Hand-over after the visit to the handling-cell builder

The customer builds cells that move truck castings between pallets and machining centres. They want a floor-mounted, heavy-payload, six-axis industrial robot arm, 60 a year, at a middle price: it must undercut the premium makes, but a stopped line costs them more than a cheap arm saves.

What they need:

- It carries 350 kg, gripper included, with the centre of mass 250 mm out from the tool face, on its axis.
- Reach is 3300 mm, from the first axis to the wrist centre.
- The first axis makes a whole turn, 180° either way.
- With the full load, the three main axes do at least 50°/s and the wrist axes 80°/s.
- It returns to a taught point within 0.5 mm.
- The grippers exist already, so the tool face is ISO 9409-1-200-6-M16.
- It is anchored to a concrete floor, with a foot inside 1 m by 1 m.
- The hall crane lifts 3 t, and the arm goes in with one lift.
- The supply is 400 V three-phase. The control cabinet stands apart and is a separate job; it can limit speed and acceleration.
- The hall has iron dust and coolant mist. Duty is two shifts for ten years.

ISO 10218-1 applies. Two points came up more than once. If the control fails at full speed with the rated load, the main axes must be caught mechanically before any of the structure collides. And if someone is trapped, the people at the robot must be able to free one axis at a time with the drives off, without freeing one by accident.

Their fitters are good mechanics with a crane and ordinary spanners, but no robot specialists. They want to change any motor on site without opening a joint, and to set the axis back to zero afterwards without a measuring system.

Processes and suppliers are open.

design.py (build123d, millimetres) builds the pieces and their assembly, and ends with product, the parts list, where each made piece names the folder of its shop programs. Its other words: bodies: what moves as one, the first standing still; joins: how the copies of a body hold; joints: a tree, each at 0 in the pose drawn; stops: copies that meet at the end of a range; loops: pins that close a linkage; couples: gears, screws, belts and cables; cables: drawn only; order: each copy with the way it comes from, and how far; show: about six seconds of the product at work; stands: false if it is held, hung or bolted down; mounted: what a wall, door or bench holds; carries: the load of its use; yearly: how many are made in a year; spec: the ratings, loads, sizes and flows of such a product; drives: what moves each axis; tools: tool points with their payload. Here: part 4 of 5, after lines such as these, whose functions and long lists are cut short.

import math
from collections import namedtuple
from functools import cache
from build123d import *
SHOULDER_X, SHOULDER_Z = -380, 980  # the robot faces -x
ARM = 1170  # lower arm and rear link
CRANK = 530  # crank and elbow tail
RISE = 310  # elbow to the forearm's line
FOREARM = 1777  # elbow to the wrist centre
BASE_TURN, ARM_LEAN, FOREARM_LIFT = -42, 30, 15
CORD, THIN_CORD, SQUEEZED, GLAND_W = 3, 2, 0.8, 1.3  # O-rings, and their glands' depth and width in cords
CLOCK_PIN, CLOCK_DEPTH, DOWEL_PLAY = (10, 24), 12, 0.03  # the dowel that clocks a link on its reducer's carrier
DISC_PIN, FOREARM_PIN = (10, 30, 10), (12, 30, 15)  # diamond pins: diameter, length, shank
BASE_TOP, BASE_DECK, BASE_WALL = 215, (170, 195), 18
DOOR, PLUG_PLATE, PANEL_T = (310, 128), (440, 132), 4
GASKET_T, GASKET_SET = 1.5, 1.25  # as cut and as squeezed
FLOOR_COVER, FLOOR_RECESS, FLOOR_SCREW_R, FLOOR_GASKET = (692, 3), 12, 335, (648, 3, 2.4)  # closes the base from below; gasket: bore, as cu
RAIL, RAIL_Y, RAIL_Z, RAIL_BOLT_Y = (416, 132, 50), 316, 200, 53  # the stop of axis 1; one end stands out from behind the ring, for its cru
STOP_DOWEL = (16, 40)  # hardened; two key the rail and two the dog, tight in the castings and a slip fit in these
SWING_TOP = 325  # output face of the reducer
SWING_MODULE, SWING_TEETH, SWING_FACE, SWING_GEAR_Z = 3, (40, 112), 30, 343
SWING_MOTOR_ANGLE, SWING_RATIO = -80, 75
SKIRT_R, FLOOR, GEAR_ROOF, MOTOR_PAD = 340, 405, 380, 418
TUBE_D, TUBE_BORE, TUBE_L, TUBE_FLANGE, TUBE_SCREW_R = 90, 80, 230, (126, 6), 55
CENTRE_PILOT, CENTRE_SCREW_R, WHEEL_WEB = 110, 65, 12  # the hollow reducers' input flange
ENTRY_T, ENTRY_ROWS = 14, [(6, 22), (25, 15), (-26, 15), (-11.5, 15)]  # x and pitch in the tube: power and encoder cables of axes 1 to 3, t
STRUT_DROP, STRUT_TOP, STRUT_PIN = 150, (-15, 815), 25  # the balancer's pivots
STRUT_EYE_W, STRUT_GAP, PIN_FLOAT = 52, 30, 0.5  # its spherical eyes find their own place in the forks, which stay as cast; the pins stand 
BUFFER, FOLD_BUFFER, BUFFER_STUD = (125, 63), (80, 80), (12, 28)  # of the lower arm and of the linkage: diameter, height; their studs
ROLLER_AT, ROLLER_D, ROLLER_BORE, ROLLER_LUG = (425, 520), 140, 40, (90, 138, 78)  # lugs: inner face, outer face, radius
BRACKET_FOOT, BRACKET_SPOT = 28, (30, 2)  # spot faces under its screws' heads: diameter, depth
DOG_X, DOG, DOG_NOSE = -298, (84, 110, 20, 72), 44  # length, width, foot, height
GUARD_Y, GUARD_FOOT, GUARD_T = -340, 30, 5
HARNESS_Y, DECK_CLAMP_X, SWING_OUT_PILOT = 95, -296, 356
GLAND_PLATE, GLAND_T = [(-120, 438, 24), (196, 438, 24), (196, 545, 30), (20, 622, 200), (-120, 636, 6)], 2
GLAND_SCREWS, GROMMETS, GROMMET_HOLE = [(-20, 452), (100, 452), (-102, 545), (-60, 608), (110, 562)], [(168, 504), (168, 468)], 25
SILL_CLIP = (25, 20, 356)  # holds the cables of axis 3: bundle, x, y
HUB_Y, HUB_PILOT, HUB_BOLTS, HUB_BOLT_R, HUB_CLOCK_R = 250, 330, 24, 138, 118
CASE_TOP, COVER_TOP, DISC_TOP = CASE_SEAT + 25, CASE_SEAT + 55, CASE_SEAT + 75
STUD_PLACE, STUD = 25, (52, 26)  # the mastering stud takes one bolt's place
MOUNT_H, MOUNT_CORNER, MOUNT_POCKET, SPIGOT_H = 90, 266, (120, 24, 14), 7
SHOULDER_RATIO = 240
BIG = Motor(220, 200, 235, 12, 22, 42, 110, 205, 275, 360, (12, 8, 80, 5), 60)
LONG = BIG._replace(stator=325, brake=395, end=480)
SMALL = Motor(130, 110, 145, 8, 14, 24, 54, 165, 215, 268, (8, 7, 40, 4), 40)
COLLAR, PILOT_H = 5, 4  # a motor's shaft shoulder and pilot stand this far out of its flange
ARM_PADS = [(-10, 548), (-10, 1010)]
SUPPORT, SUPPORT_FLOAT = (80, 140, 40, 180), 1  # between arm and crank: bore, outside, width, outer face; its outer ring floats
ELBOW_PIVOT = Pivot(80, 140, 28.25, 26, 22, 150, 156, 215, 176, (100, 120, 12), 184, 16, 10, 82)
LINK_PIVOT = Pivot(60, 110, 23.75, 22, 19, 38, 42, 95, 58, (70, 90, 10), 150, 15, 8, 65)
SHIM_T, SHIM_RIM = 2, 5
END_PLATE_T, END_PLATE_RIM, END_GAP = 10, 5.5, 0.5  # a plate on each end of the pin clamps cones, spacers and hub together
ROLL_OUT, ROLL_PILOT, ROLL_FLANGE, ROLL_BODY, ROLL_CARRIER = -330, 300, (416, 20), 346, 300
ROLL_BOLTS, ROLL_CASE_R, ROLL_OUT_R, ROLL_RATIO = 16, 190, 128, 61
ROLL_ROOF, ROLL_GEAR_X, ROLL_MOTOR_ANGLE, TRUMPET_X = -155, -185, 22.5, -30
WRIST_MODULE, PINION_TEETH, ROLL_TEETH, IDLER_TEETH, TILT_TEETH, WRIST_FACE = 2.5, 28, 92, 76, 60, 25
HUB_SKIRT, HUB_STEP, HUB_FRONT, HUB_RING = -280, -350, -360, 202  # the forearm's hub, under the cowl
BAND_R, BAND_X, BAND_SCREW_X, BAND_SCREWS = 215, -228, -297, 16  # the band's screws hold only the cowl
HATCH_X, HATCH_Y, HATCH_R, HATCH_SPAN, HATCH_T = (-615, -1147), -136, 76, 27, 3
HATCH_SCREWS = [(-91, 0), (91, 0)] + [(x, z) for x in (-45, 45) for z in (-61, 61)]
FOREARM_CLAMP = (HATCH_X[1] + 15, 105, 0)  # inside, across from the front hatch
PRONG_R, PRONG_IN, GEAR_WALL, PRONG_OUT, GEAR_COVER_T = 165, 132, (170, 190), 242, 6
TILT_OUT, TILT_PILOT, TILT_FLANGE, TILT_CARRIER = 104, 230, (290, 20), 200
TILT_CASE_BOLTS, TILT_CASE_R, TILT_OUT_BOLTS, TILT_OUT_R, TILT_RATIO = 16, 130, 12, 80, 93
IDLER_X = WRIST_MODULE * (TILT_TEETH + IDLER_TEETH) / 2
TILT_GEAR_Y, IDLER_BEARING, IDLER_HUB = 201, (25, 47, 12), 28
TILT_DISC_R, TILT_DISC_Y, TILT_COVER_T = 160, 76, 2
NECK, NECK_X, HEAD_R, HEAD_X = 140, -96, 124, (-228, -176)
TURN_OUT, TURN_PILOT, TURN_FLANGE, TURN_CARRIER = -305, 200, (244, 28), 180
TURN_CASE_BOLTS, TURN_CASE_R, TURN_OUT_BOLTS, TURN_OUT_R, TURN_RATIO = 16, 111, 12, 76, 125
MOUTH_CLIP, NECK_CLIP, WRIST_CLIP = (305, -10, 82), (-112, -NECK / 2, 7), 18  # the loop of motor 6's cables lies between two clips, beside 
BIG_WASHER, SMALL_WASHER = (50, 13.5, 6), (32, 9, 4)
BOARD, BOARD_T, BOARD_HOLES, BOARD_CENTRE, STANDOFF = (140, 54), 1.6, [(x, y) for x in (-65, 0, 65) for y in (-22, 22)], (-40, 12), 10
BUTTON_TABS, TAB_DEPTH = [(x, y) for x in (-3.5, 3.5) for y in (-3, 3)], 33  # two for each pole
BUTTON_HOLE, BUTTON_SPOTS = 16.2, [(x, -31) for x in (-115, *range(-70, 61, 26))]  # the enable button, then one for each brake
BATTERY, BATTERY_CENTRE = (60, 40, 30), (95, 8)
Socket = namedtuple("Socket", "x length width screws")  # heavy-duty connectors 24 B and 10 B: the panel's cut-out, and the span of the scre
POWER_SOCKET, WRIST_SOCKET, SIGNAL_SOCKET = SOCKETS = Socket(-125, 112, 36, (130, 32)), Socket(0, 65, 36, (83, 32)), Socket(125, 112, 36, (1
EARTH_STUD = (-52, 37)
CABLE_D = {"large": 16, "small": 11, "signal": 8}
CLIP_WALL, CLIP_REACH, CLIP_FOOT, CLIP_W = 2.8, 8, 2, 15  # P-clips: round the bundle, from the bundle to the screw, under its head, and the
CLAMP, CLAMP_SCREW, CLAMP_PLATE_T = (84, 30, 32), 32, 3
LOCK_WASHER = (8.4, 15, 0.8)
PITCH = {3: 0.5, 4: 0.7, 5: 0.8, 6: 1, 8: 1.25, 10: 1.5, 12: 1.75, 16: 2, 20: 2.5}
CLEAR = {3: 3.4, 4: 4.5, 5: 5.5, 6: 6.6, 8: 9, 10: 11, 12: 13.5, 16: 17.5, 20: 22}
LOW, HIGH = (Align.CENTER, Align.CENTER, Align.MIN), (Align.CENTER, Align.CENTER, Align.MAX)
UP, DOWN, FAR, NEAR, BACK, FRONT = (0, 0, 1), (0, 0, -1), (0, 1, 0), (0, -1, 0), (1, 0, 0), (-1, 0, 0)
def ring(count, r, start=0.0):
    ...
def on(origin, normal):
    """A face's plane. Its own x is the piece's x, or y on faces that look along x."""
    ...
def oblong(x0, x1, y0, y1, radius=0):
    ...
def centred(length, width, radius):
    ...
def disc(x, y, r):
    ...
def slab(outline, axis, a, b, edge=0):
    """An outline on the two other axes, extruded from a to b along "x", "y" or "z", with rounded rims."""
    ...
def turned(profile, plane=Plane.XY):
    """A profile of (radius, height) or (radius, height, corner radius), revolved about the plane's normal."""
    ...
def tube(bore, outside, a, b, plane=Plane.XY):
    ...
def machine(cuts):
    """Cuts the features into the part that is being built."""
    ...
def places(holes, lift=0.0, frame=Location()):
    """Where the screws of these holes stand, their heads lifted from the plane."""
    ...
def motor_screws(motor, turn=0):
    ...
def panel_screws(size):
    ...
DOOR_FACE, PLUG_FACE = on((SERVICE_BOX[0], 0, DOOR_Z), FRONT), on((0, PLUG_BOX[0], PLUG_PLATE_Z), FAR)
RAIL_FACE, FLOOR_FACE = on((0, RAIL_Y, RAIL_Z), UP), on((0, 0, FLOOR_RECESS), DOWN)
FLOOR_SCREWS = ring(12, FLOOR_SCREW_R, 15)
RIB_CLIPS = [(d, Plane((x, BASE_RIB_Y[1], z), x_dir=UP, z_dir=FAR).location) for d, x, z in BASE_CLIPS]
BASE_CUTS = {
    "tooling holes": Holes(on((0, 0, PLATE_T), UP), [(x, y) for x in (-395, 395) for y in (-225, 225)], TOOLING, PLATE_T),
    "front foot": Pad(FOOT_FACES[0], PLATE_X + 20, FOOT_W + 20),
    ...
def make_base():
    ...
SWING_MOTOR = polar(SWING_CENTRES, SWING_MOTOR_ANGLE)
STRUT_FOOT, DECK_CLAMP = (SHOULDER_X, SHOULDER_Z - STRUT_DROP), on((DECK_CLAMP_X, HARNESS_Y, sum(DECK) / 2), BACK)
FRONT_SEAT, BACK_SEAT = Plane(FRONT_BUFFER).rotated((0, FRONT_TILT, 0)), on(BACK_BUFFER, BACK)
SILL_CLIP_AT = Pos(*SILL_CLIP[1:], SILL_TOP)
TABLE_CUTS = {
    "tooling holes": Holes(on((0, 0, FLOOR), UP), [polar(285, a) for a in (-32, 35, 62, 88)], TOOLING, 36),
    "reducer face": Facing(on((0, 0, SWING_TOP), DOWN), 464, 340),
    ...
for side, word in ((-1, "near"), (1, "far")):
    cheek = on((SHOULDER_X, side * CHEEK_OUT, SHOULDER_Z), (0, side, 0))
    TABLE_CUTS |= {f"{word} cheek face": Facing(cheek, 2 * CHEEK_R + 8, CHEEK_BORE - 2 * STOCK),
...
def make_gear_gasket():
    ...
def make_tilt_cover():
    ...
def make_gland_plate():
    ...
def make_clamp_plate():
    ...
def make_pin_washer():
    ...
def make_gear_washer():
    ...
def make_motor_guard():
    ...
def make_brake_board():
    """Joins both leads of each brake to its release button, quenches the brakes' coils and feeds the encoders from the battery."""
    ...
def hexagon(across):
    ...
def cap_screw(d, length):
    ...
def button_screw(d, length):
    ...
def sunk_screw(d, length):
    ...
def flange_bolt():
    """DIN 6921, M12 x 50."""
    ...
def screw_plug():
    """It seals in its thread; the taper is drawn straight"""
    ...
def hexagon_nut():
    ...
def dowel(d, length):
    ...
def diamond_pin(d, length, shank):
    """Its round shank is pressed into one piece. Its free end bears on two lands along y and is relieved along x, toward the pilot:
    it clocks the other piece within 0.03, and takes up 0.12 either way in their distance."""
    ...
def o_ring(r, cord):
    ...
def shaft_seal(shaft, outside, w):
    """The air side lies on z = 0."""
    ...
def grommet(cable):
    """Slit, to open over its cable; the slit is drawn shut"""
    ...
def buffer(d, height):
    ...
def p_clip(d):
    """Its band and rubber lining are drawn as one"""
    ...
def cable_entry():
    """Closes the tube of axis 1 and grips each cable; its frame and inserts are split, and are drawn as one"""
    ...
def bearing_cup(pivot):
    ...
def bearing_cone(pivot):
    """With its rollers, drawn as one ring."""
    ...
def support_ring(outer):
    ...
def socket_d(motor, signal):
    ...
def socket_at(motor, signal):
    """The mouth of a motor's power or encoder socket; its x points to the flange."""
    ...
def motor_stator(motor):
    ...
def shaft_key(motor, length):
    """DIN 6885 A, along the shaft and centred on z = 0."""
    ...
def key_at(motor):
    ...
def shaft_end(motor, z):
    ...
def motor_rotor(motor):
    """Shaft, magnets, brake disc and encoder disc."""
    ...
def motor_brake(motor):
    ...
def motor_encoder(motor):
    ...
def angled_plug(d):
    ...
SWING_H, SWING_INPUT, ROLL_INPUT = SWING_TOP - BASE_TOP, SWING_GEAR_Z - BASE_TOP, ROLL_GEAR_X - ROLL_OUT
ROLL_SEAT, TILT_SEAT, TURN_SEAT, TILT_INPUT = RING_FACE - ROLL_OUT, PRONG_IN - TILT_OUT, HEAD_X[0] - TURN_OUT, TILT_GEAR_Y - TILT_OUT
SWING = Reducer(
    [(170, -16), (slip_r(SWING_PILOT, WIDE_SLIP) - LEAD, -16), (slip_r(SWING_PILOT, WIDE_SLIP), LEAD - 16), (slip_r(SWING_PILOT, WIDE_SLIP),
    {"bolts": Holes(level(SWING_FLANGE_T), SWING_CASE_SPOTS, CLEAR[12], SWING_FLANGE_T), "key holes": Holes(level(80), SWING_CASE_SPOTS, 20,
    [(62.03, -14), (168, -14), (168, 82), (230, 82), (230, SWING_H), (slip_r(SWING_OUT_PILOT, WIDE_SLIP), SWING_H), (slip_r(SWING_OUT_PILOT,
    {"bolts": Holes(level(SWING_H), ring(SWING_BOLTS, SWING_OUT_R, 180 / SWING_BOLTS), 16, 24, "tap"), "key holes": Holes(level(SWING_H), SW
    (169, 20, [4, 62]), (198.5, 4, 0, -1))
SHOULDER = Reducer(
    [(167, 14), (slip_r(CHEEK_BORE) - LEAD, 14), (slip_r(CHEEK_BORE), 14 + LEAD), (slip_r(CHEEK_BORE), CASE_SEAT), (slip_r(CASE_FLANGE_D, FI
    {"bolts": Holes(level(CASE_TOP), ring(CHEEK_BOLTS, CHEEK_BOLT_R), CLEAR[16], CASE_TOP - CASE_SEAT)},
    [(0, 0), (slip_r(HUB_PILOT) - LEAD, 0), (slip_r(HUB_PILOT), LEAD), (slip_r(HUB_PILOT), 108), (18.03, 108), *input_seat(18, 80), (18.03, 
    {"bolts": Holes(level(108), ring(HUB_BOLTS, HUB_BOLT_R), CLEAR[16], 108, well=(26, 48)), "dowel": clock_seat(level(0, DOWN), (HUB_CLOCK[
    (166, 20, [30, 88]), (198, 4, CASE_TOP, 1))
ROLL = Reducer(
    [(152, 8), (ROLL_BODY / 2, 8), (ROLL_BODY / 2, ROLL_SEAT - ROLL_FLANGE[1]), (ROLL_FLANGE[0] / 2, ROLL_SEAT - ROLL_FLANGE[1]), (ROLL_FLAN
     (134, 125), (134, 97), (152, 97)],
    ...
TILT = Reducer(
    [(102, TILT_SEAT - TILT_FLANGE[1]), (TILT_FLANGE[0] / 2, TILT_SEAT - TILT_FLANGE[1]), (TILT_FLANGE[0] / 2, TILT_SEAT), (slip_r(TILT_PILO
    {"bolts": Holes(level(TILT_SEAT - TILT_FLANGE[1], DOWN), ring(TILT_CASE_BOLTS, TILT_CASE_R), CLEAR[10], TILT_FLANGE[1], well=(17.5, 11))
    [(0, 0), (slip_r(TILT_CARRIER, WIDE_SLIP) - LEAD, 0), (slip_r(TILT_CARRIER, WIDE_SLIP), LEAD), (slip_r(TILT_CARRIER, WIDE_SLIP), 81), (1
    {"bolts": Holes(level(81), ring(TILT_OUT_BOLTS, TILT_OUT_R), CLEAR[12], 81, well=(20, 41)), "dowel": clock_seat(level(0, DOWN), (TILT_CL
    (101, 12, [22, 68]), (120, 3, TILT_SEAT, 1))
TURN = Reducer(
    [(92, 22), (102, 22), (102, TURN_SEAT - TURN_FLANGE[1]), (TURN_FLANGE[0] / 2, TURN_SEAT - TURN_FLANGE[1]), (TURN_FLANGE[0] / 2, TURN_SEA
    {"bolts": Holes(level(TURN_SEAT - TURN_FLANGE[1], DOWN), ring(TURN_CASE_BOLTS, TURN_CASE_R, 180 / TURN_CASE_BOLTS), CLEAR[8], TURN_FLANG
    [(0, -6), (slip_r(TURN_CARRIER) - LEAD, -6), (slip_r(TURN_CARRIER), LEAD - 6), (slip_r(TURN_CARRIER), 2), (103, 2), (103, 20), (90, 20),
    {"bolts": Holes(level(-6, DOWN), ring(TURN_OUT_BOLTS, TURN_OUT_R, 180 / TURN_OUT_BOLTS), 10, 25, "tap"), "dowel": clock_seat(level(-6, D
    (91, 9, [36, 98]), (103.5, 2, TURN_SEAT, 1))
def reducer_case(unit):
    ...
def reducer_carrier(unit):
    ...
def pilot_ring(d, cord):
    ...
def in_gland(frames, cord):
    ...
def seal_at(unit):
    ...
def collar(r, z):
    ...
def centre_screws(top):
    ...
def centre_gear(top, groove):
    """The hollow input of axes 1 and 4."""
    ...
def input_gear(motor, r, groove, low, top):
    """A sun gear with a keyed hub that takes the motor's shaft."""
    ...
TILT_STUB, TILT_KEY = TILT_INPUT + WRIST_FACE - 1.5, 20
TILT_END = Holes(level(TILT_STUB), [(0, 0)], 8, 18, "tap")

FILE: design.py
def tilt_input():
    r = (SMALL.shaft - 0.02) / 2
    with BuildPart() as shaft:
        add(turned([(0, 45), (16, 45), *collar(16, 60), (16, TILT_INPUT), (r, TILT_INPUT), (r, TILT_STUB - 0.5), (r - 0.5, TILT_STUB), (0, TILT_STUB)]))
        add(Pos(0, 0, (TILT_INPUT + TILT_STUB) / 2) * shaft_key(SMALL, TILT_KEY), mode=Mode.SUBTRACT)
        machine({"end screw": TILT_END})
    return shaft.part


# ================================================================ bought: balancer, sockets, buttons and battery
STRUT_EYE, STRUT_ROD, STRUT_BODY, STRUT_TRAVEL = 34, 45, (110, 75, 640), (-125, 20)  # body: diameter and ends; the front buffer stops the arm with 17 of its stroke left


def strut_eye(z):
    return slab(disc(0, z, STRUT_EYE) - disc(0, z, STRUT_PIN / 2 + 0.01), "y", -STRUT_EYE_W / 2, STRUT_EYE_W / 2)


def balancer_tube():
    (d, low, high), piston = STRUT_BODY, 420
    with BuildPart() as body:
        add(strut_eye(0))
        add(turned([(0, 22), (22, 22), (22, low), (d / 2, low, 10), (d / 2, high, 6), (STRUT_ROD / 2 + 0.03, high), (STRUT_ROD / 2 + 0.03, piston + 40 + STRUT_TRAVEL[1]), (45, piston + 40 + STRUT_TRAVEL[1]),
                    (45, piston + STRUT_TRAVEL[0]), (0, piston + STRUT_TRAVEL[0])]))
    return body.part


def balancer_rod(length):
    with BuildPart() as rod:
        add(strut_eye(length))
        add(turned([(0, 420), (44.97, 420), (44.97, 460), (STRUT_ROD / 2, 460), (STRUT_ROD / 2, length - 22), (0, length - 22)]))
    return rod.part


@cache
def base_socket(length, width, screws):
    """A heavy-duty bulkhead housing with its insert and the frame that the cables are tied to."""
    with BuildPart() as socket:
        add(slab(pierced(centred(length + 28, width + 8, 4), (socket_screws(Socket(0, length, width, screws)), CLEAR[4])), "z", 0, 4))
        add(slab(centred(length + 6, width + 6, 5), "z", 4, 28))
        add(slab(oblong(6 - length / 2, length / 2 - 6, 1.5 - width / 2, 3 - width / 2), "z", -55, -20))
        add(slab(centred(length - 2, width - 2, 3), "z", -22, 0))
        add(slab(centred(length - 4, width - 4, 3), "z", 14, 28), mode=Mode.SUBTRACT)
    return socket.part


def button_body():
    """A sealed two-pole 16 mm panel button; its head lies on z = 0."""
    with BuildPart() as body:
        add(turned([(0, -26), (7, -26), (7, -15), (8, -15), (8, 0), (9, 0), (9, 1.2), (8.2, 2), (6.1, 2), (6.1, 0.4), (6.7, 0.4), (6.7, -3.1), (0, -3.1)]))
        with Locations(*[(x, y, -TAB_DEPTH) for x, y in BUTTON_TABS]):
            Box(0.5, 2.8, TAB_DEPTH - 26, align=LOW)
    return body.part


def button_cap():
    """Flush with the head, so that only a finger presses it."""
    return turned([(0, -3.1), (2, -3.1), (2, -0.5), (6.6, -0.5), (6.6, 0.4), (6, 0.4), (6, 2, 0.25), (0, 2)])


def button_nut():
    return slab(hexagon(18) - disc(0, 0, 8), "z", -3, 0)


def battery():
    with BuildPart() as pack:
        add(slab(centred(*BATTERY[:2], 4), "z", 0, BATTERY[2]))
        add(slab(pierced(centred(16, 62, 3), (BATTERY_STRAP, CLEAR[4])), "z", 0, 2))
    return pack.part


# ================================================================ where things stand
def point(frame, *p):
    return [round(v, 3) for v in (frame * Pos(*p)).position]


def heading(frame, way):
    return [round(v, 5) for v in ((frame * Pos(*way)).position - frame.position).normalized()]


def meshed(frame, mate, gap_of=0):
    """Turns a gear until a tooth faces its mate, or, given its number of teeth, a gap."""
    p = (frame.inverse() * mate).position
    return frame * Rot(0, 0, math.degrees(math.atan2(p.Y, p.X)) + (180 / gap_of if gap_of else 0))


def ears(frame, x, z):
    return [frame * on((x, 0, z), way).location for way in (NEAR, FAR)]


def lifted(frames, z, flip=False):
    return [frame * Pos(0, 0, z) * Rot(180 * flip, 0, 0) for frame in frames]


def toward_pilot(spot):
    """Turns a diamond pin's relieved sides toward the pilot."""
    return Rot(0, 0, math.degrees(math.atan2(spot[1], spot[0])))


def spotted(frames, spots, z):
    return [frame * Pos(x, y, z) for frame in frames for x, y in spots]


FLOOR_AT, FLIP = Location(), Rot(180, 0, 0)
BASE_AT = Rot(0, 0, BASE_TURN)
SHOULDER_AT = Pos(SHOULDER_X, 0, SHOULDER_Z)
ARM_AT, CRANK_AT = SHOULDER_AT * Rot(0, ARM_LEAN, 0), SHOULDER_AT * Rot(0, FOREARM_LIFT, 0)
ELBOW_AT = Pos((ARM_AT * Pos(0, 0, ARM)).position) * Rot(0, FOREARM_LIFT, 0)
LINK_AT = Pos((CRANK_AT * Pos(CRANK, 0, 0)).position) * Rot(0, ARM_LEAN, 0)
FOREARM_AT = ELBOW_AT * Pos(0, 0, RISE)
WRIST_AT = FOREARM_AT * Pos(-FOREARM, 0, 0)
TOOL_AT = WRIST_AT * on((TURN_OUT, 0, 0), FRONT).location

SWING_AT = Pos(0, 0, BASE_TOP)
CHEEKS = lifted(ears(SHOULDER_AT, 0, 0), HUB_Y)
HUBS = lifted([ears(ARM_AT, 0, 0)[0], ears(CRANK_AT, 0, 0)[1]], HUB_Y)
ROLL_AT, TILT_AT, TURN_AT = FOREARM_AT * on((ROLL_OUT, 0, 0), BACK).location, WRIST_AT * on((0, TILT_OUT, 0), FAR).location, WRIST_AT * on((TURN_OUT, 0, 0), BACK).location
MOUNTS = [Pos(*SWING_MOTOR, MOTOR_PAD), *lifted(CHEEKS, DISC_TOP)]
BIG_MOTORS = [mount * Pos(0, 0, MOUNT_H) * Rot(0, 0, turn) for mount, turn in zip(MOUNTS, (180, -90, 90))]
SMALL_MOTORS = [ELBOW_AT * ROLL_PAD.location, WRIST_AT * TILT_PAD.location, WRIST_AT * TURN_PAD.location * Rot(0, 0, 90)]
MOTORS = list(zip((BIG, BIG, LONG, SMALL, SMALL, SMALL), BIG_MOTORS + SMALL_MOTORS))
IDLER_AT = meshed(WRIST_AT * on((IDLER_X, IDLER_Y, 0), FAR).location, TILT_AT, IDLER_TEETH)
BIG_ROTORS = [meshed(BIG_MOTORS[0], SWING_AT), *BIG_MOTORS[1:]]
SMALL_ROTORS = [meshed(SMALL_MOTORS[0], ROLL_AT), meshed(SMALL_MOTORS[1], IDLER_AT), SMALL_MOTORS[2]]
SWING_GEAR_AT, ROLL_GEAR_AT, TILT_GEAR_AT = meshed(SWING_AT, BIG_MOTORS[0], SWING_TEETH[1]), meshed(ROLL_AT, SMALL_MOTORS[0], ROLL_TEETH), meshed(TILT_AT, IDLER_AT)
WHEELS = [SWING_GEAR_AT * Pos(0, 0, SWING_INPUT), ROLL_GEAR_AT * Pos(0, 0, ROLL_INPUT)]
AXLE_AT = WRIST_AT * on((IDLER_X, GEAR_WALL[1], 0), FAR).location
IDLER_BEARINGS = [IDLER_AT, IDLER_AT * Pos(0, 0, IDLER_HUB - IDLER_BEARING[2])]
GEAR_ENDS = [*lifted(SMALL_ROTORS[:2], -COLLAR - WRIST_PINION_L, True), TILT_AT * Pos(0, 0, TILT_INPUT + WRIST_FACE), AXLE_AT * Pos(0, 0, AXLE_COLLAR + IDLER_HUB)]
TUBES = [Pos(0, 0, FLOOR), FOREARM_AT * HUB_NOSE.location]
PLUG_TURNS = [(0, 0), (0, 0), (0, 0), (180, 180), (-90, -50), (0, 0)]  # power and encoder plug of each motor
PLUGS = [[at * socket_at(motor, signal).location * Rot(0, 0, turns[signal]) for signal in (0, 1)] for (motor, at), turns in zip(MOTORS, PLUG_TURNS)]

ELBOW_EARS, LINK_EARS = ears(ARM_AT, 0, ARM), ears(CRANK_AT, CRANK, 0) + ears(ELBOW_AT, CRANK, 0)
SUPPORT_AT = ARM_AT * on((0, SUPPORT[3] - SUPPORT[2], 0), FAR).location
STRUT_LINE = (ARM_AT * Pos(STRUT_TOP[0], 0, STRUT_TOP[1])).position - Vector(STRUT_FOOT[0], 0, STRUT_FOOT[1])
STRUT_AT = Pos(STRUT_FOOT[0], 0, STRUT_FOOT[1]) * Rot(0, math.degrees(math.atan2(STRUT_LINE.X, STRUT_LINE.Z)), 0)
TOP_PIN, FOOT_PIN, ROLLER_PIN = ears(ARM_AT, *STRUT_TOP), ears(FLOOR_AT, *STRUT_FOOT), ears(FLOOR_AT, *ROLLER_AT)
PIN_ENDS = lifted(TOP_PIN, TOP_PIN_Y) + lifted(FOOT_PIN, FOOT_PIN_Y) + lifted(ROLLER_PIN, ROLLER_PIN_Y)
SWING_END = BIG_ROTORS[0] * Pos(0, 0, -COLLAR - SWING_PINION_BORE) * FLIP
DOOR_AT, PLUG_PLATE_AT = (BASE_AT * face.offset(GASKET_SET).location for face in (DOOR_FACE, PLUG_FACE))
BOARD_AT, BATTERY_AT = DOOR_AT * Pos(*BOARD_CENTRE, PANEL_T - STANDOFF) * FLIP, DOOR_AT * Pos(*BATTERY_CENTRE, 0) * FLIP
BUTTONS_AT, SOCKETS_AT = spotted([DOOR_AT], BUTTON_SPOTS, PANEL_T), [PLUG_PLATE_AT * Pos(socket.x, 0, PANEL_T) for socket in SOCKETS]
EARTH_STUD_AT, RAIL_AT, FLOOR_COVER_AT = PLUG_PLATE_AT * Pos(*EARTH_STUD, 0), BASE_AT * RAIL_FACE.location, BASE_AT * FLOOR_FACE.offset(FLOOR_GASKET[2]).location
CUP_SCREWS = [RAIL_AT * end.location for end in RAIL_ENDS]
ENTRY_AT, BUFFERS = TUBES[0] * Pos(0, 0, TUBE_FLANGE[1]), [FRONT_SEAT.location, BACK_SEAT.location]
FOLDS = [at for k in (1, 2) for at in places(ARM_CUTS[f"buffer studs {k}"], 0, ARM_AT)]
CLIPS = [(d, BASE_AT * at) for d, at in RIB_CLIPS] + [(SILL_CLIP[0], SILL_CLIP_AT)] + [(WRIST_CLIP, WRIST_AT * at) for at in WRIST_CLIPS]
CLOCKS = [at * toward_pilot(cut.spots[0])
          for cut, frame in ((TABLE_CUTS["reducer dowel"], FLOOR_AT), (ARM_CUTS["hub dowel"], ARM_AT), (CRANK_CUTS["hub dowel"], CRANK_AT), (DRUM_CUTS["carrier dowel"], FOREARM_AT),
                                (BODY_CUTS["carrier dowel"], WRIST_AT), (TOOL_CUTS["clock hole"], TOOL_AT)) for at in places(cut, -CLOCK_DEPTH, frame)]
DOG_AT, GLAND_AT = Pos(DOG_X, 0, SWING_TOP) * FLIP, on((0, GUARD_Y - GUARD_T, 0), NEAR).location
CLAMP_Y = arm_half(ARM_PADS[1][1]) + 6 + CLAMP[2]
CLAMPS = lifted([DECK_CLAMP.location, ARM_AT * on((ARM_PADS[1][0], CLAMP_Y - CLAMP[2], ARM_PADS[1][1]), FAR).location, ELBOW_AT * ELBOW_CUTS["clamp screws"].plane.location,
                 FOREARM_AT * Plane(FOREARM_CLAMP, x_dir=UP, z_dir=NEAR).location], CLAMP[2])
PORTS = (spotted(CHEEKS, COVER_PORTS, COVER_TOP) + places(WRIST_CUTS["grease ports"], 0, WRIST_AT) + places(BASE_CUTS["grease port"], 0, BASE_AT) + places(TABLE_CUTS["grease port"])
         + places(ELBOW_CUTS["grease ports"], 0, ELBOW_AT) + [at for k in (1, 2) for at in places(BODY_CUTS[f"grease port {k}"], 0, WRIST_AT)])
EARTH_AT = places(BASE_CUTS["earth screws"], 0, BASE_AT)[0]
WRIST_BOLTS, FOREARM_BOLTS = spotted([WRIST_AT * ROOT_SEAT.location], END_SPOTS, 0), spotted([FOREARM_AT * REAR_SEAT.location], REAR_SPOTS, 0)
ELBOW_PLATES, LINK_PLATES = lifted(ELBOW_EARS, ELBOW_PIVOT.back + ELBOW_PIVOT.cone), lifted(LINK_EARS, LINK_PIVOT.back + LINK_PIVOT.cone)
HATCHES = [FOREARM_AT * on((x, HATCH_Y, 0), NEAR).location for x in HATCH_X]
GEAR_COVER_AT, TILT_COVER_AT = WRIST_AT * on((0, PRONG_OUT + GASKET_SET, 0), FAR).location, WRIST_AT * on((0, TILT_DISC_Y, 0), NEAR).location
CHEEK_SPOTS = spotted(CHEEKS, COVER_CUTS["bolts"].spots, COVER_TOP - 16)
STUD_AT = CHEEK_SPOTS.pop(STUD_PLACE) * Pos(0, 0, 16)


if __name__ == "__main__":
    mount, cover, motor_disc, guide, pinion = make_motor_mount(), make_reducer_cover(), make_motor_disc(), make_guide_tube(), make_wrist_pinion()
    shoulder_case, shoulder_carrier, shoulder_input = reducer_case(SHOULDER), reducer_carrier(SHOULDER), input_gear(BIG, 18, 80, 118, DISC_TOP + MOUNT_H - COLLAR)
    big_key, small_key, plug, hatch_cover, clamp = shaft_key(BIG, BIG.key[2]), shaft_key(SMALL, SMALL.key[2]), screw_plug(), make_hatch_cover(), make_cable_clamp()
    elbow_spacer, elbow_shim, elbow_cap = make_elbow_spacer(), make_elbow_shim(), make_elbow_cap()
    link_pin, link_spacer, link_shim, link_cap = make_link_pin(), make_link_spacer(), make_link_shim(), make_link_cap()
    pin_washer, gear_washer, clamp_plate, elbow_plate, link_plate = make_pin_washer(), make_gear_washer(), make_clamp_plate(), make_elbow_end_plate(), make_link_end_plate()
    plate_screw, flanged, switch, switch_cap, switch_nut = sunk_screw(8, 25), flange_bolt(), button_body(), button_cap(), button_nut()
    cup, stop_dowel, clock_pin, bumper, fold_bumper = make_crush_cup(), dowel(*STOP_DOWEL), diamond_pin(*CLOCK_PIN, CLOCK_DEPTH), buffer(*BUFFER), buffer(*FOLD_BUFFER)
    assembly = Compound(children=[
        BASE_AT * make_base(),  # Base-1
        BASE_AT * DOOR_FACE.location * make_door_gasket(),  # Door gasket-1
        DOOR_AT * make_door(),  # Door-1
        *[at * button_screw(6, 20) for at in spotted([DOOR_AT], panel_screws(DOOR), PANEL_T) + spotted([PLUG_PLATE_AT], panel_screws(PLUG_PLATE), PANEL_T)],  # Panel screw
        *[at * FLIP * tube(3, 4.2, 0, STANDOFF) for at in spotted([DOOR_AT], BOARD_SPOTS, PANEL_T)],  # Standoff
        BOARD_AT * make_brake_board(),  # Brake board-1
        *[at * button_screw(3, 6) for at in spotted([BOARD_AT], BOARD_HOLES, BOARD_T)],  # Board screw
        BATTERY_AT * battery(),  # Battery-1
        *[at * cap_screw(4, 6) for at in spotted([BATTERY_AT], BATTERY_STRAP, 2)],  # Battery screw
        *[at * switch for at in BUTTONS_AT],  # Button body
        *[at * switch_cap for at in BUTTONS_AT],  # Button cap
        *[at * switch_nut for at in lifted(BUTTONS_AT, -PANEL_T)],  # Button nut
        BASE_AT * PLUG_FACE.location * make_plug_gasket(),  # Plug gasket-1
        PLUG_PLATE_AT * make_plug_plate(),  # Plug plate-1
        SOCKETS_AT[0] * base_socket(*POWER_SOCKET[1:]),  # Power socket-1
        SOCKETS_AT[1] * base_socket(*WRIST_SOCKET[1:]),  # Wrist socket-1
        SOCKETS_AT[2] * base_socket(*SIGNAL_SOCKET[1:]),  # Signal socket-1
        *[at * cap_screw(4, 8) for at in places(PLUG_CUTS["socket screws"], 4, PLUG_PLATE_AT)],  # Socket screw
        EARTH_STUD_AT * FLIP * cap_screw(8, 25),  # Earth stud-1
        *[at * tube(*LOCK_WASHER[:2], 0, LOCK_WASHER[2]) for at in (EARTH_STUD_AT * Pos(0, 0, PANEL_T), EARTH_AT)],  # Earth lock washer
        EARTH_AT * Pos(0, 0, LOCK_WASHER[2]) * cap_screw(8, 16),  # Earth screw-1
        EARTH_STUD_AT * Pos(0, 0, PANEL_T + LOCK_WASHER[2]) * hexagon_nut(),  # Earth nut-1
        BASE_AT * FLOOR_FACE.location * make_floor_gasket(),  # Floor gasket-1
        FLOOR_COVER_AT * make_floor_cover(),  # Floor cover-1
        *[at * button_screw(6, 16) for at in spotted([FLOOR_COVER_AT], FLOOR_SCREWS, FLOOR_COVER[1])],  # Floor screw
        *[at * p_clip(d) for d, at in CLIPS[:1]],  # Large clip
        *[at * p_clip(d) for d, at in CLIPS[1:4]],  # Middle clip
        *[at * p_clip(d) for d, at in CLIPS[4:]],  # Small clip
        *[at * Pos(d / 2 + CLIP_REACH, 0, CLIP_FOOT) * cap_screw(6, 12) for d, at in CLIPS],  # Clip screw

        RAIL_AT * make_stop_pin(),  # Stop pin-1
        RAIL_AT * make_stop_rail(),  # Stop rail-1
        *[at * cap_screw(12, 60) for at in places(RAIL_CUTS["bolt holes"], -RAIL_WELL, RAIL_AT)],  # Rail bolt
        *[at * stop_dowel for at in places(BASE_CUTS["stop dowels"], -STOP_DOWEL[1] / 2, BASE_AT)],  # Rail dowel
        *[at * cup for at in lifted(CUP_SCREWS, (RAIL_SLOT - RAIL[0]) / 2, True)],  # Crush cup
        *[at * cap_screw(8, 35) for at in CUP_SCREWS],  # Cup screw

        *[at * shaft_seal(TUBE_D, 110, 12) for at in (Pos(0, 0, BASE_DECK[1] - 13), FOREARM_AT * on((ROLL_ROOF + 13, 0, 0), FRONT).location)],  # Tube seal
        SWING_AT * reducer_case(SWING),  # Swing reducer case-1
        SWING_AT * reducer_carrier(SWING),  # Swing reducer carrier-1
        SWING_GEAR_AT * centre_gear(SWING_INPUT, 40),  # Swing reducer centre gear-1
        SWING_AT * seal_at(SWING) * o_ring(*SWING.seal[:2]),  # Swing O-ring-1
        *[at * cap_screw(12, 60) for at in places(SWING.case_cuts["bolts"], 0, SWING_AT)],  # Swing case bolt
        WHEELS[0] * make_swing_wheel(),  # Swing wheel-1
        *[at * cap_screw(8, 25) for at in spotted(WHEELS, WHEEL_CUTS["screw holes"].spots, WHEEL_WEB)],  # Wheel screw
        make_turntable(),  # Turntable-1
        *[at * pilot_ring(SWING_OUT_PILOT, CORD) for at in in_gland([Pos(0, 0, SWING_TOP) * FLIP], CORD)],  # Turntable O-ring
        *[at * cap_screw(16, 90) for at in places(TABLE_CUTS["reducer bolts"], -7)],  # Turntable bolt
        DOG_AT * make_swing_dog(),  # Swing dog-1
        *[at * cap_screw(16, 45) for at in places(DOG_CUTS["screw holes"], 0, DOG_AT)],  # Dog screw
        *[at * stop_dowel for at in places(TABLE_CUTS["dog dowels"], -STOP_DOWEL[1] / 2)],  # Dog dowel
        *[at * clock_pin for at in CLOCKS],  # Carrier dowel
        *[at * guide for at in TUBES],  # Guide tube
        *[at * pilot_ring(TUBE_D, THIN_CORD) for at in in_gland(TUBES, THIN_CORD)],  # Tube O-ring
        *[at * cap_screw(6, 16) for at in places(TUBE_CUTS["screw holes"], 0, TUBES[1])],  # Tube screw
        ENTRY_AT * make_tube_liner(),  # Tube liner-1
        ENTRY_AT * cable_entry(),  # Cable entry-1
        *[at * cap_screw(6, 30) for at in places(TUBE_CUTS["screw holes"], ENTRY_T, TUBES[0])],  # Entry screw
        BIG_ROTORS[0] * Pos(0, 0, -COLLAR) * make_swing_pinion(),  # Swing pinion-1
        *[at * pin_washer for at in PIN_ENDS + [SWING_END]],  # Pin washer
        *[at * cap_screw(12, 25) for at in lifted(PIN_ENDS + [SWING_END], BIG_WASHER[2])],  # Pin screw
        make_stop_bracket(),  # Stop bracket-1
        *[at * cap_screw(16, 55) for at in places(BRACKET_CUTS["screw holes"], -BRACKET_SPOT[1])],  # Bracket screw
        ROLLER_PIN[1] * make_roller_pin(),  # Roller pin-1
        ROLLER_PIN[1] * tube(ROLLER_BORE, ROLLER_D, -ROLLER_LUG[0], ROLLER_LUG[0]),  # Stop roller-1
        *[at * bumper for at in BUFFERS],  # Arm buffer
        *[at * fold_bumper for at in FOLDS],  # Linkage buffer
        make_motor_guard(),  # Motor guard-1
        *[at * cap_screw(8, 16) for at in places(TABLE_CUTS["guard screws"], GUARD_T)],  # Guard screw
        GLAND_AT * make_gland_plate(),  # Gland plate-1
        *[at * button_screw(5, 8) for at in spotted([GLAND_AT], GLAND_SCREWS, GLAND_T)],  # Gland screw
        GLAND_AT * Pos(*GROMMETS[0], GLAND_T) * grommet(CABLE_D["large"]),  # Grommet-1
        GLAND_AT * Pos(*GROMMETS[1], GLAND_T) * grommet(CABLE_D["signal"]),  # Encoder grommet-1

        *[at * mount for at in MOUNTS],  # Motor mount
        *[at * pilot_ring(BIG.pilot, CORD) for at in in_gland(MOUNTS + lifted(CHEEKS, COVER_TOP), CORD)],  # Pilot O-ring
        *[at * pilot_ring(SMALL.pilot, THIN_CORD) for at in in_gland(SMALL_MOTORS[:2], THIN_CORD)],  # Motor O-ring
        *[at * shaft_seal(*MOUNT_SEAL) for at in lifted(MOUNTS, SEAL_FLOOR, True)],  # Mount seal
        *[at * motor_stator(BIG) for at in BIG_MOTORS[:2]],  # Large motor stator
        *[at * motor_rotor(BIG) for at in BIG_ROTORS[:2]],  # Large motor rotor
        *[at * key_at(BIG) * big_key for at in BIG_ROTORS[:2]],  # Large motor key
        *[at * motor_brake(BIG) for at in BIG_MOTORS[:2]],  # Large motor brake
        *[at * motor_encoder(BIG) for at in BIG_MOTORS[:2]],  # Large motor encoder
        BIG_MOTORS[2] * motor_stator(LONG),  # Long motor stator-1
        BIG_ROTORS[2] * motor_rotor(LONG),  # Long motor rotor-1
        BIG_ROTORS[2] * key_at(LONG) * big_key,  # Long motor key-1
        BIG_MOTORS[2] * motor_brake(LONG),  # Long motor brake-1
        BIG_MOTORS[2] * motor_encoder(LONG),  # Long motor encoder-1
        *[at * cap_screw(12, 130) for at in spotted(BIG_MOTORS, motor_screws(BIG), BIG.flange)],  # Large motor screw
        *[at * motor_stator(SMALL) for at in SMALL_MOTORS],  # Small motor stator
        *[at * motor_rotor(SMALL) for at in SMALL_ROTORS],  # Small motor rotor
        *[at * key_at(SMALL) * small_key for at in SMALL_ROTORS],  # Small motor key
        *[at * motor_brake(SMALL) for at in SMALL_MOTORS],  # Small motor brake
        *[at * motor_encoder(SMALL) for at in SMALL_MOTORS],  # Small motor encoder
        *[at * cap_screw(8, 25) for at in spotted(SMALL_MOTORS[::2], motor_screws(SMALL), SMALL.flange)],  # Small motor screw
        *[at * cap_screw(8, 30) for at in spotted(SMALL_MOTORS[1:2], motor_screws(SMALL), SMALL.flange)],  # Tilt motor screw
        *[power * angled_plug(40) for power, _ in PLUGS[:3]],  # Large power plug
        *[power * angled_plug(23) for power, _ in PLUGS[3:]],  # Small power plug
        *[signal * angled_plug(23) for _, signal in PLUGS],  # Encoder plug

        *[at * shoulder_case for at in CHEEKS],  # Shoulder reducer case
        *[at * shoulder_carrier for at in HUBS],  # Shoulder reducer carrier
        *[at * Pos(0, 0, -DISC_TOP - MOUNT_H) * shoulder_input for at in BIG_ROTORS[1:]],  # Shoulder reducer input
        *[at * seal_at(SHOULDER) * o_ring(*SHOULDER.seal[:2]) for at in CHEEKS],  # Shoulder O-ring
        *[at * cap_screw(16, 90) for at in spotted(HUBS, ring(HUB_BOLTS, HUB_BOLT_R), 60)],  # Hub bolt
        *[at * cover for at in CHEEKS],  # Reducer cover
        *[at * cap_screw(16, 65) for at in CHEEK_SPOTS],  # Cheek bolt
        STUD_AT * make_mastering_stud(),  # Mastering stud-1
        STUD_AT * Pos(0, 0, STUD_SEAT) * cap_screw(16, 80),  # Stud bolt-1
        *[at * motor_disc for at in CHEEKS],  # Motor disc
        *[at * cap_screw(10, 30) for at in spotted(CHEEKS, DISC_CUTS["cover screws"].spots, DISC_TOP)],  # Disc screw
        *[at * toward_pilot(DISC_PINS[0]) * diamond_pin(*DISC_PIN) for at in spotted(CHEEKS, DISC_PINS, COVER_TOP - DISC_PIN[2])],  # Disc dowel
        *[at * plug for at in PORTS],  # Grease plug

        ARM_AT * make_lower_arm(),  # Lower arm-1
        SUPPORT_AT * support_ring(True),  # Support bearing outer ring-1
        SUPPORT_AT * support_ring(False),  # Support bearing inner ring-1
        STRUT_AT * balancer_tube(),  # Balancer tube-1
        STRUT_AT * balancer_rod(STRUT_LINE.length),  # Balancer rod-1
        TOP_PIN[1] * make_balancer_top_pin(),  # Balancer top pin-1
        FOOT_PIN[1] * make_balancer_foot_pin(),  # Balancer foot pin-1
        *[at * clamp for split in CLAMPS for at in (split * FLIP, split)],  # Cable clamp
        *[at * clamp_plate for at in lifted(CLAMPS, CLAMP[2])],  # Clamp plate
        *[at * cap_screw(8, 80) for at in spotted(CLAMPS, CLAMP_CUTS["screw holes"].spots, CLAMP[2] + CLAMP_PLATE_T)],  # Clamp screw
        CRANK_AT * make_crank(),  # Crank-1
        CRANK_AT * make_counterweight(),  # Counterweight-1
        *[at * dowel(16, 40) for at in places(CRANK_CUTS["weight dowels"], -20, CRANK_AT)],  # Weight dowel
        *[at * cap_screw(20, 100) for at in places(WEIGHT_CUTS["bolts"], -2, CRANK_AT)],  # Weight bolt
        LINK_AT * make_rear_link(),  # Rear link-1
        *[at * link_pin for at in LINK_EARS[1::2]],  # Link pin
        *[at * link_spacer for at in lifted(LINK_EARS, LINK_PIVOT.hub)],  # Link spacer
        *[at * shaft_seal(*LINK_PIVOT.seal) for at in lifted(LINK_EARS, LINK_PIVOT.ear_in + 2)],  # Link seal
        *[at * bearing_cup(LINK_PIVOT) for at in lifted(LINK_EARS, LINK_PIVOT.back + LINK_PIVOT.width, True)],  # Link bearing cup
        *[at * bearing_cone(LINK_PIVOT) for at in lifted(LINK_EARS, LINK_PIVOT.back + LINK_PIVOT.width, True)],  # Link bearing cone
        *[at * link_plate for at in LINK_PLATES],  # Link end plate
        *[at * plate_screw for at in spotted(LINK_PLATES, end_screws(LINK_PIVOT), END_PLATE_T)],  # Link plate screw
        *[at * link_shim for at in lifted(LINK_EARS, LINK_PIVOT.ear_out)],  # Link shim
        *[at * link_cap for at in lifted(LINK_EARS, LINK_PIVOT.ear_out + SHIM_T)],  # Link cap
        *[at * cap_screw(8, 25) for ear in lifted(LINK_EARS, LINK_PIVOT.ear_out + SHIM_T) for at in places(cap_cuts(LINK_PIVOT)["screw holes"], -CAP_WELL, ear)],  # Link cap screw
        ELBOW_EARS[1] * make_elbow_pin(),  # Elbow pin-1
        *[at * elbow_spacer for at in lifted(ELBOW_EARS, ELBOW_PIVOT.hub)],  # Elbow spacer
        *[at * shaft_seal(*ELBOW_PIVOT.seal) for at in lifted(ELBOW_EARS, ELBOW_PIVOT.ear_in + 2)],  # Elbow seal
        *[at * bearing_cup(ELBOW_PIVOT) for at in lifted(ELBOW_EARS, ELBOW_PIVOT.back + ELBOW_PIVOT.width, True)],  # Elbow bearing cup
        *[at * bearing_cone(ELBOW_PIVOT) for at in lifted(ELBOW_EARS, ELBOW_PIVOT.back + ELBOW_PIVOT.width, True)],  # Elbow bearing cone
        *[at * elbow_plate for at in ELBOW_PLATES],  # Elbow end plate
        *[at * plate_screw for at in spotted(ELBOW_PLATES, end_screws(ELBOW_PIVOT), END_PLATE_T)],  # Elbow plate screw
        *[at * elbow_shim for at in lifted(ELBOW_EARS, ELBOW_PIVOT.ear_out)],  # Elbow shim
        *[at * elbow_cap for at in lifted(ELBOW_EARS, ELBOW_PIVOT.ear_out + SHIM_T)],  # Elbow cap
        *[at * cap_screw(8, 25) for ear in lifted(ELBOW_EARS, ELBOW_PIVOT.ear_out + SHIM_T) for at in places(cap_cuts(ELBOW_PIVOT)["screw holes"], -CAP_WELL, ear)],  # Elbow cap screw

        ELBOW_AT * make_elbow_housing(),  # Elbow housing-1
        places(ELBOW_CUTS["vent"], 0, ELBOW_AT)[0] * plug,  # Elbow plug-1
        ROLL_AT * reducer_case(ROLL),  # Roll reducer case-1
        ROLL_AT * reducer_carrier(ROLL),  # Roll reducer carrier-1
        ROLL_GEAR_AT * centre_gear(ROLL_INPUT, 60),  # Roll reducer centre gear-1
        ROLL_AT * seal_at(ROLL) * o_ring(*ROLL.seal[:2]),  # Roll O-ring-1
        *[at * cap_screw(12, 40) for at in places(ROLL.case_cuts["bolts"], 0, ROLL_AT)],  # Roll case bolt
        WHEELS[1] * make_roll_wheel(),  # Roll wheel-1
        *[at * pinion for at in lifted(SMALL_ROTORS[:2], -COLLAR)],  # Wrist pinion
        *[at * gear_washer for at in GEAR_ENDS],  # Gear washer
        *[at * cap_screw(8, 20) for at in lifted(GEAR_ENDS, SMALL_WASHER[2])],  # Gear screw
        FOREARM_AT * make_forearm_hub(),  # Forearm hub-1
        *[at * pilot_ring(HUB_RING, CORD) for at in in_gland([ROLL_AT], CORD)],  # Hub O-ring
        *[at * cap_screw(12, 50) for at in places(DRUM_CUTS["carrier bolts"], -5, FOREARM_AT)],  # Forearm hub bolt
        FOREARM_AT * make_forearm(),  # Forearm-1
        *[at * toward_pilot(DRUM_CUTS["forearm dowel"].spots[0]) * diamond_pin(*FOREARM_PIN) for at in places(DRUM_CUTS["forearm dowel"], -FOREARM_PIN[2], FOREARM_AT)],  # Forearm dowel
        *[at * flanged for at in FOREARM_BOLTS],  # Forearm bolt
        FOREARM_AT * make_cowl(),  # Cowl-1
        *[FOREARM_AT * radial(BAND_R, k).location * button_screw(8, 16) for k in range(BAND_SCREWS)],  # Band screw
        *[at * hatch_cover for at in HATCHES],  # Hatch cover
        *[at * cap_screw(6, 12) for at in spotted(HATCHES, HATCH_SCREWS, HATCH_T)],  # Hatch screw

        WRIST_AT * make_wrist_housing(),  # Wrist housing-1
        *[at * dowel(10, 30) for at in places(WRIST_CUTS["root dowel"], -12, WRIST_AT)],  # Wrist dowel
        *[at * flanged for at in WRIST_BOLTS],  # Wrist bolt
        TILT_AT * reducer_case(TILT),  # Tilt reducer case-1
        TILT_AT * reducer_carrier(TILT),  # Tilt reducer carrier-1
        TILT_GEAR_AT * tilt_input(),  # Tilt reducer input-1
        TILT_GEAR_AT * Pos(0, 0, (TILT_INPUT + TILT_STUB) / 2) * shaft_key(SMALL, TILT_KEY),  # Tilt reducer key-1
        TILT_AT * seal_at(TILT) * o_ring(*TILT.seal[:2]),  # Tilt O-ring-1
        *[at * cap_screw(10, 30) for at in places(TILT.case_cuts["bolts"], -11, TILT_AT)],  # Tilt case bolt
        TILT_GEAR_AT * Pos(0, 0, TILT_INPUT) * make_tilt_gear(),  # Tilt gear-1
        AXLE_AT * make_idler_axle(),  # Idler axle-1
        IDLER_AT * make_idler(),  # Idler-1
        *[at * tube(32.1, IDLER_BEARING[1], 0, IDLER_BEARING[2]) for at in IDLER_BEARINGS],  # Idler bearing outer ring
        *[at * tube(IDLER_BEARING[0], 32, 0, IDLER_BEARING[2]) for at in IDLER_BEARINGS],  # Idler bearing inner ring
        IDLER_AT * Pos(0, 0, IDLER_BEARING[2]) * make_idler_spacer(),  # Idler spacer-1
        GEAR_COVER_AT * Pos(0, 0, -GASKET_SET) * make_gear_gasket(),  # Gear gasket-1
        GEAR_COVER_AT * make_gear_cover(),  # Gear cover-1
        *[at * cap_screw(6, 20) for at in spotted([GEAR_COVER_AT], GEAR_COVER_SCREWS, GEAR_COVER_T)],  # Gear cover screw
        WRIST_AT * make_wrist_body(),  # Wrist body-1
        *[at * cap_screw(12, 60) for at in places(TILT.carrier_cuts["bolts"], -41, TILT_AT)],  # Wrist body bolt
        TILT_COVER_AT * make_tilt_cover(),  # Tilt cover-1
        *[at * button_screw(6, 12) for at in spotted([TILT_COVER_AT], TILT_COVER_SCREWS, TILT_COVER_T)],  # Tilt cover screw
        SMALL_MOTORS[2] * Pos(0, 0, -12) * FLIP * shaft_seal(SMALL.hub, 62, 7),  # Turn seal-1
        TURN_AT * reducer_case(TURN),  # Turn reducer case-1
        TURN_AT * reducer_carrier(TURN),  # Turn reducer carrier-1
        TURN_AT * Rot(0, 0, 90) * input_gear(SMALL, 14, 85, 118, NECK_X - COLLAR - TURN_OUT),  # Turn reducer input-1
        TURN_AT * seal_at(TURN) * o_ring(*TURN.seal[:2]),  # Turn O-ring-1
        *[at * cap_screw(8, 45) for at in places(TURN.case_cuts["bolts"], 0, TURN_AT)],  # Turn case bolt
        TOOL_AT * make_tool_flange(),  # Tool flange-1
        *[at * cap_screw(10, 35) for at in places(TOOL_CUTS["carrier bolts"], -11, TOOL_AT)],  # Tool flange bolt
    ])


# ================================================================ pieces
WHITE, IRON, STEEL = "#f2f2f0 paint", "ductile iron", "steel C45"


def made(material, finish, *names):
    return {name: {"folder": name.lower().replace(" ", "_"), "material": material, "finish": finish} for name in names}


def standard(kind, *names, finish="blackened steel"):
    return {name: {"bought": kind, "finish": finish} for name in names}


def unit(kind, material, finish, grams, *threads):
    return {"bought": kind, "material": material, "finish": finish, "grams": grams} | ({"threads": [t for group in threads for t in group]} if threads else {})


def tapped(holes):
    return [{"male": False, "d": holes.d, "pitch": PITCH[holes.d], "from": point(at, 0, 0, 0), "to": point(at, 0, 0, -holes.depth)} for at in places(holes)]

def threaded(male, d, pitch, frame, a, b):
    return [{"male": male, "d": d, "pitch": pitch, "from": point(frame, 0, 0, a), "to": point(frame, 0, 0, b)}]


def motor_pieces(word, motor, kind, finish, grams):
    socket = [threaded(True, socket_d(motor, signal), 1.5 if socket_d(motor, signal) > 30 else 1, socket_at(motor, signal).location, 0, -11) for signal in (0, 1)]
    return {f"{word} motor stator": unit(kind, "aluminium, electrical steel and copper", finish, grams[0], socket[0]),
            f"{word} motor rotor": unit(kind, "steel and magnets", "ground steel", grams[1], tapped(shaft_end(motor, -motor.stub))),
            f"{word} motor brake": unit(kind, "steel", finish, grams[2]),
            f"{word} motor encoder": unit(kind, "aluminium", finish, grams[3], socket[1]),
            f"{word} motor key": unit(kind, STEEL, "steel", grams[4])}


def reducer_pieces(word, reducer, kind, finish, grams, third, *threads):
    bolts, (r, cord, *_) = reducer.carrier_cuts["bolts"], reducer.seal
    return {f"{word} reducer case": unit(kind, "steel", finish, grams[0]),
            f"{word} reducer carrier": unit(kind, "steel", finish, grams[1], *([tapped(bolts)] if bolts.kind == "tap" else [])),
            f"{word} reducer {third}": unit(kind, "case-hardened steel", "ground steel", grams[2], *threads),
            f"{word} O-ring": {"bought": f"ORING {2 * r - cord:g}x{cord}"}}


def seal_piece(size, grams):
    return unit("rotary shaft seal {} x {} x {}, type A, nbr".format(*size), "rubber", "black rubber", grams)


def bearing_pieces(word, kind, outer, inner, grams):
    return {f"{word} bearing {part}": unit(kind, "bearing steel 100Cr6", "ground steel", g) for part, g in zip((outer, inner), grams)}


TILT_KIND = f"cycloidal reducer, 2250 N m, ratio {TILT_RATIO}"
STRUT_KIND = "gas spring balancer with spherical eyes and charging valve 45/110, stroke 145, 30 kN"
BUTTON_KIND = "panel push button 16 mm, momentary, two poles normally open, flush, stainless, sealed IP67, 24 V 3 A"
# The ductile iron is EN-GJS-600-3. Socket screws from M10 are class 12.9.
# The A356 is heat-treated to T6 and yields at 170 MPa; the fillet of the forearm's throat sees about 30 at rest, 40 as axis 3 starts and 75 in an emergency stop.
# Threads in it that carry load are two diameters deep and take the torque of class 8.8: 40 kN on an M12, 60 MPa in a thread that shears at 140.
# Screws in pins and turning shafts are set in threadlocker, bolts through a reducer's carrier in sealant
PIECES = {
    **made(IRON, "#3b352e paint", "Base"),
    **made(IRON, WHITE, "Turntable", "Stop bracket", "Lower arm", "Crank", "Counterweight", "Rear link", "Elbow housing", "Forearm hub", "Wrist body", "Reducer cover"),
    **made("aluminium A356", WHITE, "Forearm", "Wrist housing"),
    **made("aluminium 6061-T6", "#6b4712 paint", "Motor mount"),
    **made("aluminium 6061-T6", WHITE, "Hatch cover", "Gear cover"),
    **made("aluminium 5052-H32", WHITE, "Cowl"),
    **made(STEEL, WHITE, "Motor disc"),
    **made(STEEL, "#3d3d3b paint", "Elbow cap", "Link cap", "Mastering stud", "Swing dog"),
    **made("alloy steel 42CrMo4", "blackened steel", "Stop pin"),
    **made("structural steel S355", "steel", "Elbow end plate", "Link end plate"),
    **made(STEEL, "blackened steel", "Tool flange", "Stop rail"),
    **made(STEEL, "steel", "Guide tube", "Idler axle", "Idler spacer"),
    **made("alloy steel 42CrMo4", "ground steel", "Elbow pin", "Link pin", "Elbow spacer", "Link spacer", "Balancer top pin", "Balancer foot pin", "Roller pin"),
    **made("alloy steel 42CrMo4", "steel", "Swing wheel", "Swing pinion", "Roll wheel", "Wrist pinion", "Tilt gear", "Idler"),
    **made("brass C260", "brass", "Elbow shim", "Link shim"),
    **made("mild steel S235", "#3b352e paint", "Door", "Plug plate", "Floor cover"),
    **made("mild steel S235", WHITE, "Motor guard"),
    **made("mild steel S235", "#626260 paint", "Gland plate", "Tilt cover"),
    **made("mild steel S235", "blackened steel", "Pin washer", "Gear washer", "Clamp plate", "Crush cup"),
    **made("rubber NBR", "black rubber", "Door gasket", "Plug gasket", "Floor gasket", "Gear gasket"),
    **made("acetal (POM)", "black plastic", "Cable clamp"),
    **made("acetal (POM)", "white plastic", "Tube liner"),
    **made("FR4", "green", "Brake board"),
    **motor_pieces("Large", BIG, "AC servo motor 400 V 12 kW, 57 N m at 2000 rpm, 130 at peak, 3000 rpm at most, with 24 V brake of 72 N m and absolute encoder", "#1c1c1c paint", (30000, 12000, 9000, 1500, 58)),
    **motor_pieces("Long", LONG, "AC servo motor 400 V 15 kW, 72 N m at 2000 rpm, 150 at peak, 3000 rpm at most, with 24 V brake of 84 N m and absolute encoder", "#1c1c1c paint", (46000, 18000, 9000, 1500, 58)),
    **motor_pieces("Small", SMALL, "AC servo motor 400 V 4.7 kW, 15 N m at 3000 rpm, 45 at peak, with shaft seal, 24 V brake of 20 N m and absolute encoder", "#5a5b58 paint", (9000, 3200, 2400, 500, 17)),
    **reducer_pieces("Swing", SWING, f"hollow cycloidal reducer, 8000 N m, ratio {SWING_RATIO}, with taper roller main bearings for 42 kN m of tilt, 84 momentary", "#47300c paint", (45000, 72000, 4800), "centre gear", tapped(centre_screws(SWING_INPUT))),
    **reducer_pieces("Shoulder", SHOULDER, f"cycloidal reducer, 9000 N m, ratio {SHOULDER_RATIO}", "#47300c paint", (28500, 60000, 1800), "input"),
    **reducer_pieces("Roll", ROLL, f"hollow cycloidal reducer, 2400 N m, ratio {ROLL_RATIO}, with main bearings for 16.5 kN m of tilt, 33 momentary", "steel", (25000, 43000, 5200), "centre gear", tapped(centre_screws(ROLL_INPUT))),
    **reducer_pieces("Tilt", TILT, TILT_KIND, "#47300c paint", (9000, 16000, 450), "input", tapped(TILT_END)),
    **reducer_pieces("Turn", TURN, f"cycloidal reducer, 1200 N m, ratio {TURN_RATIO}", "#c4c4c0 paint", (6600, 18000, 800), "input"),
    "Tilt reducer key": unit(TILT_KIND, STEEL, "steel", 8),
    **bearing_pieces("Elbow", "taper roller bearing 30216, 80 x 140 x 28.25", "cup", "cone", (528, 1072)),
    **bearing_pieces("Link", "taper roller bearing 30212, 60 x 110 x 23.75", "cup", "cone", (290, 590)),
    **bearing_pieces("Support", "sealed spherical roller bearing BS2-2216-2RS, 80 x 140 x 40", "outer ring", "inner ring", (1000, 1450)),
    **standard("BEARING 6005", "Idler bearing outer ring", "Idler bearing inner ring", finish="ground steel"),
    **{f"{word} O-ring": {"bought": f"ORING {d}x{cord}"} for word, d, cord in (("Turntable", SWING_OUT_PILOT, CORD), ("Pilot", BIG.pilot, CORD), ("Hub", HUB_RING, CORD), ("Motor", SMALL.pilot, THIN_CORD), ("Tube", TUBE_D, THIN_CORD))},
    "Tube seal": seal_piece((TUBE_D, 110, 12), 82), "Mount seal": seal_piece(MOUNT_SEAL, 39), "Turn seal": seal_piece((SMALL.hub, 62, 7), 26),
    "Elbow seal": seal_piece(ELBOW_PIVOT.seal, 90), "Link seal": seal_piece(LINK_PIVOT.seal, 55),
    "Balancer tube": unit(STRUT_KIND, "steel", "#26221c paint", 19000), "Balancer rod": unit(STRUT_KIND, "steel", "chrome", 8500),
    "Stop roller": unit(f"polyurethane tube spring {ROLLER_D} x {ROLLER_BORE} x {2 * ROLLER_LUG[0]}, 90 Shore A", "rubber", "#3a2a14 rubber", 3000),
    **{name: unit("polyurethane stop buffer {} x {}, solid, 95 Shore A, on a steel plate with M{} stud {} mm".format(*size, *BUFFER_STUD), "rubber", "#9c9c9c rubber", grams, threaded(True, BUFFER_STUD[0], PITCH[BUFFER_STUD[0]], FLOOR_AT, 0, -BUFFER_STUD[1]))
       for name, size, grams in (("Arm buffer", BUFFER, 1150), ("Linkage buffer", FOLD_BUFFER, 580))},
    **dict.fromkeys(("Forearm bolt", "Wrist bolt"), unit("hex flange bolt M12 x 50, class 8.8, zinc plated, DIN 6921", "steel, class 8.8", "zinc steel", 64, threaded(True, 12, 1.75, FLOOR_AT, -3.5, -50))),
    **{f"{word} clip": unit(f"cushioned steel loop clamp for a {d} mm bundle, long foot for an M6 socket screw", "mild steel S235", "black rubber", grams) for word, d, grams in (("Large", 35, 24), ("Middle", 25, 19), ("Small", 18, 15))},
    **dict.fromkeys(("Dog dowel", "Rail dowel"), unit("hardened dowel pin {} x {}, m6, ISO 8734 A".format(*STOP_DOWEL), "bearing steel 100Cr6", "ground steel", 62)),
    "Cable entry": unit("split cable entry plate 126 x 14, with slit rubber inserts for 12 cables, IP54", "PA6-GF30", "black plastic", 190),
    "Button body": unit(BUTTON_KIND, "stainless steel 304", "stainless steel", 13.7, threaded(True, 16, 1, FLOOR_AT, 0, -15)),
    "Button cap": unit(BUTTON_KIND, "stainless steel 304", "stainless steel", 2.3),
    "Button nut": unit("panel nut M16 x 1, 18 across flats", "brass", "nickel-plated", 2.4, threaded(False, 16, 1, FLOOR_AT, 0, -3)),
    "Earth lock washer": unit("serrated lock washer DIN6798 A8.4", "spring steel", "zinc steel", 0.7),
    "Grommet": unit("slit rubber grommet for a 25 mm hole, 25 x 16, 2 mm panel", "rubber", "black rubber", 4),
    "Encoder grommet": unit("slit rubber grommet for a 25 mm hole, 25 x 8, 2 mm panel", "rubber", "black rubber", 5),
    **{name: unit("taper screw plug DIN906 M10x1, steel, hexagon socket 5", "mild steel S235", finish, 4.2, threaded(True, 10, 1, FLOOR_AT, 0, -8)) for name, finish in (("Grease plug", "zinc steel"), ("Elbow plug", "blackened steel"))},
    "Large power plug": unit("angled power plug M40, keyed, 4 + 4 poles, 630 V 70 A", "zinc", "#1c1c1c paint", 380, threaded(False, 40, 1.5, FLOOR_AT, 0, -10)),
    "Small power plug": unit("angled power plug M23, keyed, 4 + 4 poles, 630 V 30 A", "zinc", "nickel-plated", 130, threaded(False, 23, 1, FLOOR_AT, 0, -10)),
    "Encoder plug": unit("angled signal plug M23, keyed, 12 poles", "zinc", "#3d3d3b paint", 120, threaded(False, 23, 1, FLOOR_AT, 0, -10)),
    "Power socket": unit("heavy-duty connector 24 B, bulkhead socket with gasket and strain relief frame, keyed, five modules of 2 poles 690 V 70 A and one of 12 poles 10 A", "aluminium", "grey paint", 520),
    "Wrist socket": unit("heavy-duty connector 10 B, bulkhead socket with gasket and strain relief frame, keyed, three modules of 3 poles 690 V 40 A and 4 poles 10 A", "aluminium", "grey paint", 290),
    "Signal socket": unit("heavy-duty connector 24 B, bulkhead socket with gasket and strain relief frame, keyed insert, 64 poles 10 A", "aluminium", "grey paint", 420),
    "Battery": unit("encoder backup battery pack 3.6 V 7.2 Ah, primary lithium, with fuse and lead", "ABS", "black plastic", 110),
    **standard("STANDOFF M3x10", "Standoff", finish="zinc steel"), **standard("ISO4032 M8", "Earth nut", finish="zinc steel"),
    **standard("ISO2338 16x40", "Weight dowel", finish="steel"), **standard("ISO2338 10x30", "Wrist dowel", finish="steel"),
    **{name: unit("diamond locating pin {} x {}, hardened and ground, press-fit shank m6, relieved head f7".format(*size), "bearing steel 100Cr6", "ground steel", grams)
       for name, size, grams in (("Carrier dowel", CLOCK_PIN, 11), ("Disc dowel", DISC_PIN, 13), ("Forearm dowel", FOREARM_PIN, 21))},
    **standard("ISO7380 M3x6", "Board screw"), **standard("ISO7380 M5x8", "Gland screw"), **standard("ISO7380 M6x12", "Tilt cover screw"), **standard("ISO7380 M6x20", "Panel screw"),
    **standard("ISO7380 M6x16", "Floor screw"), **standard("ISO7380 M8x16", "Band screw"), **standard("ISO10642 M8x25", "Elbow plate screw", "Link plate screw"),
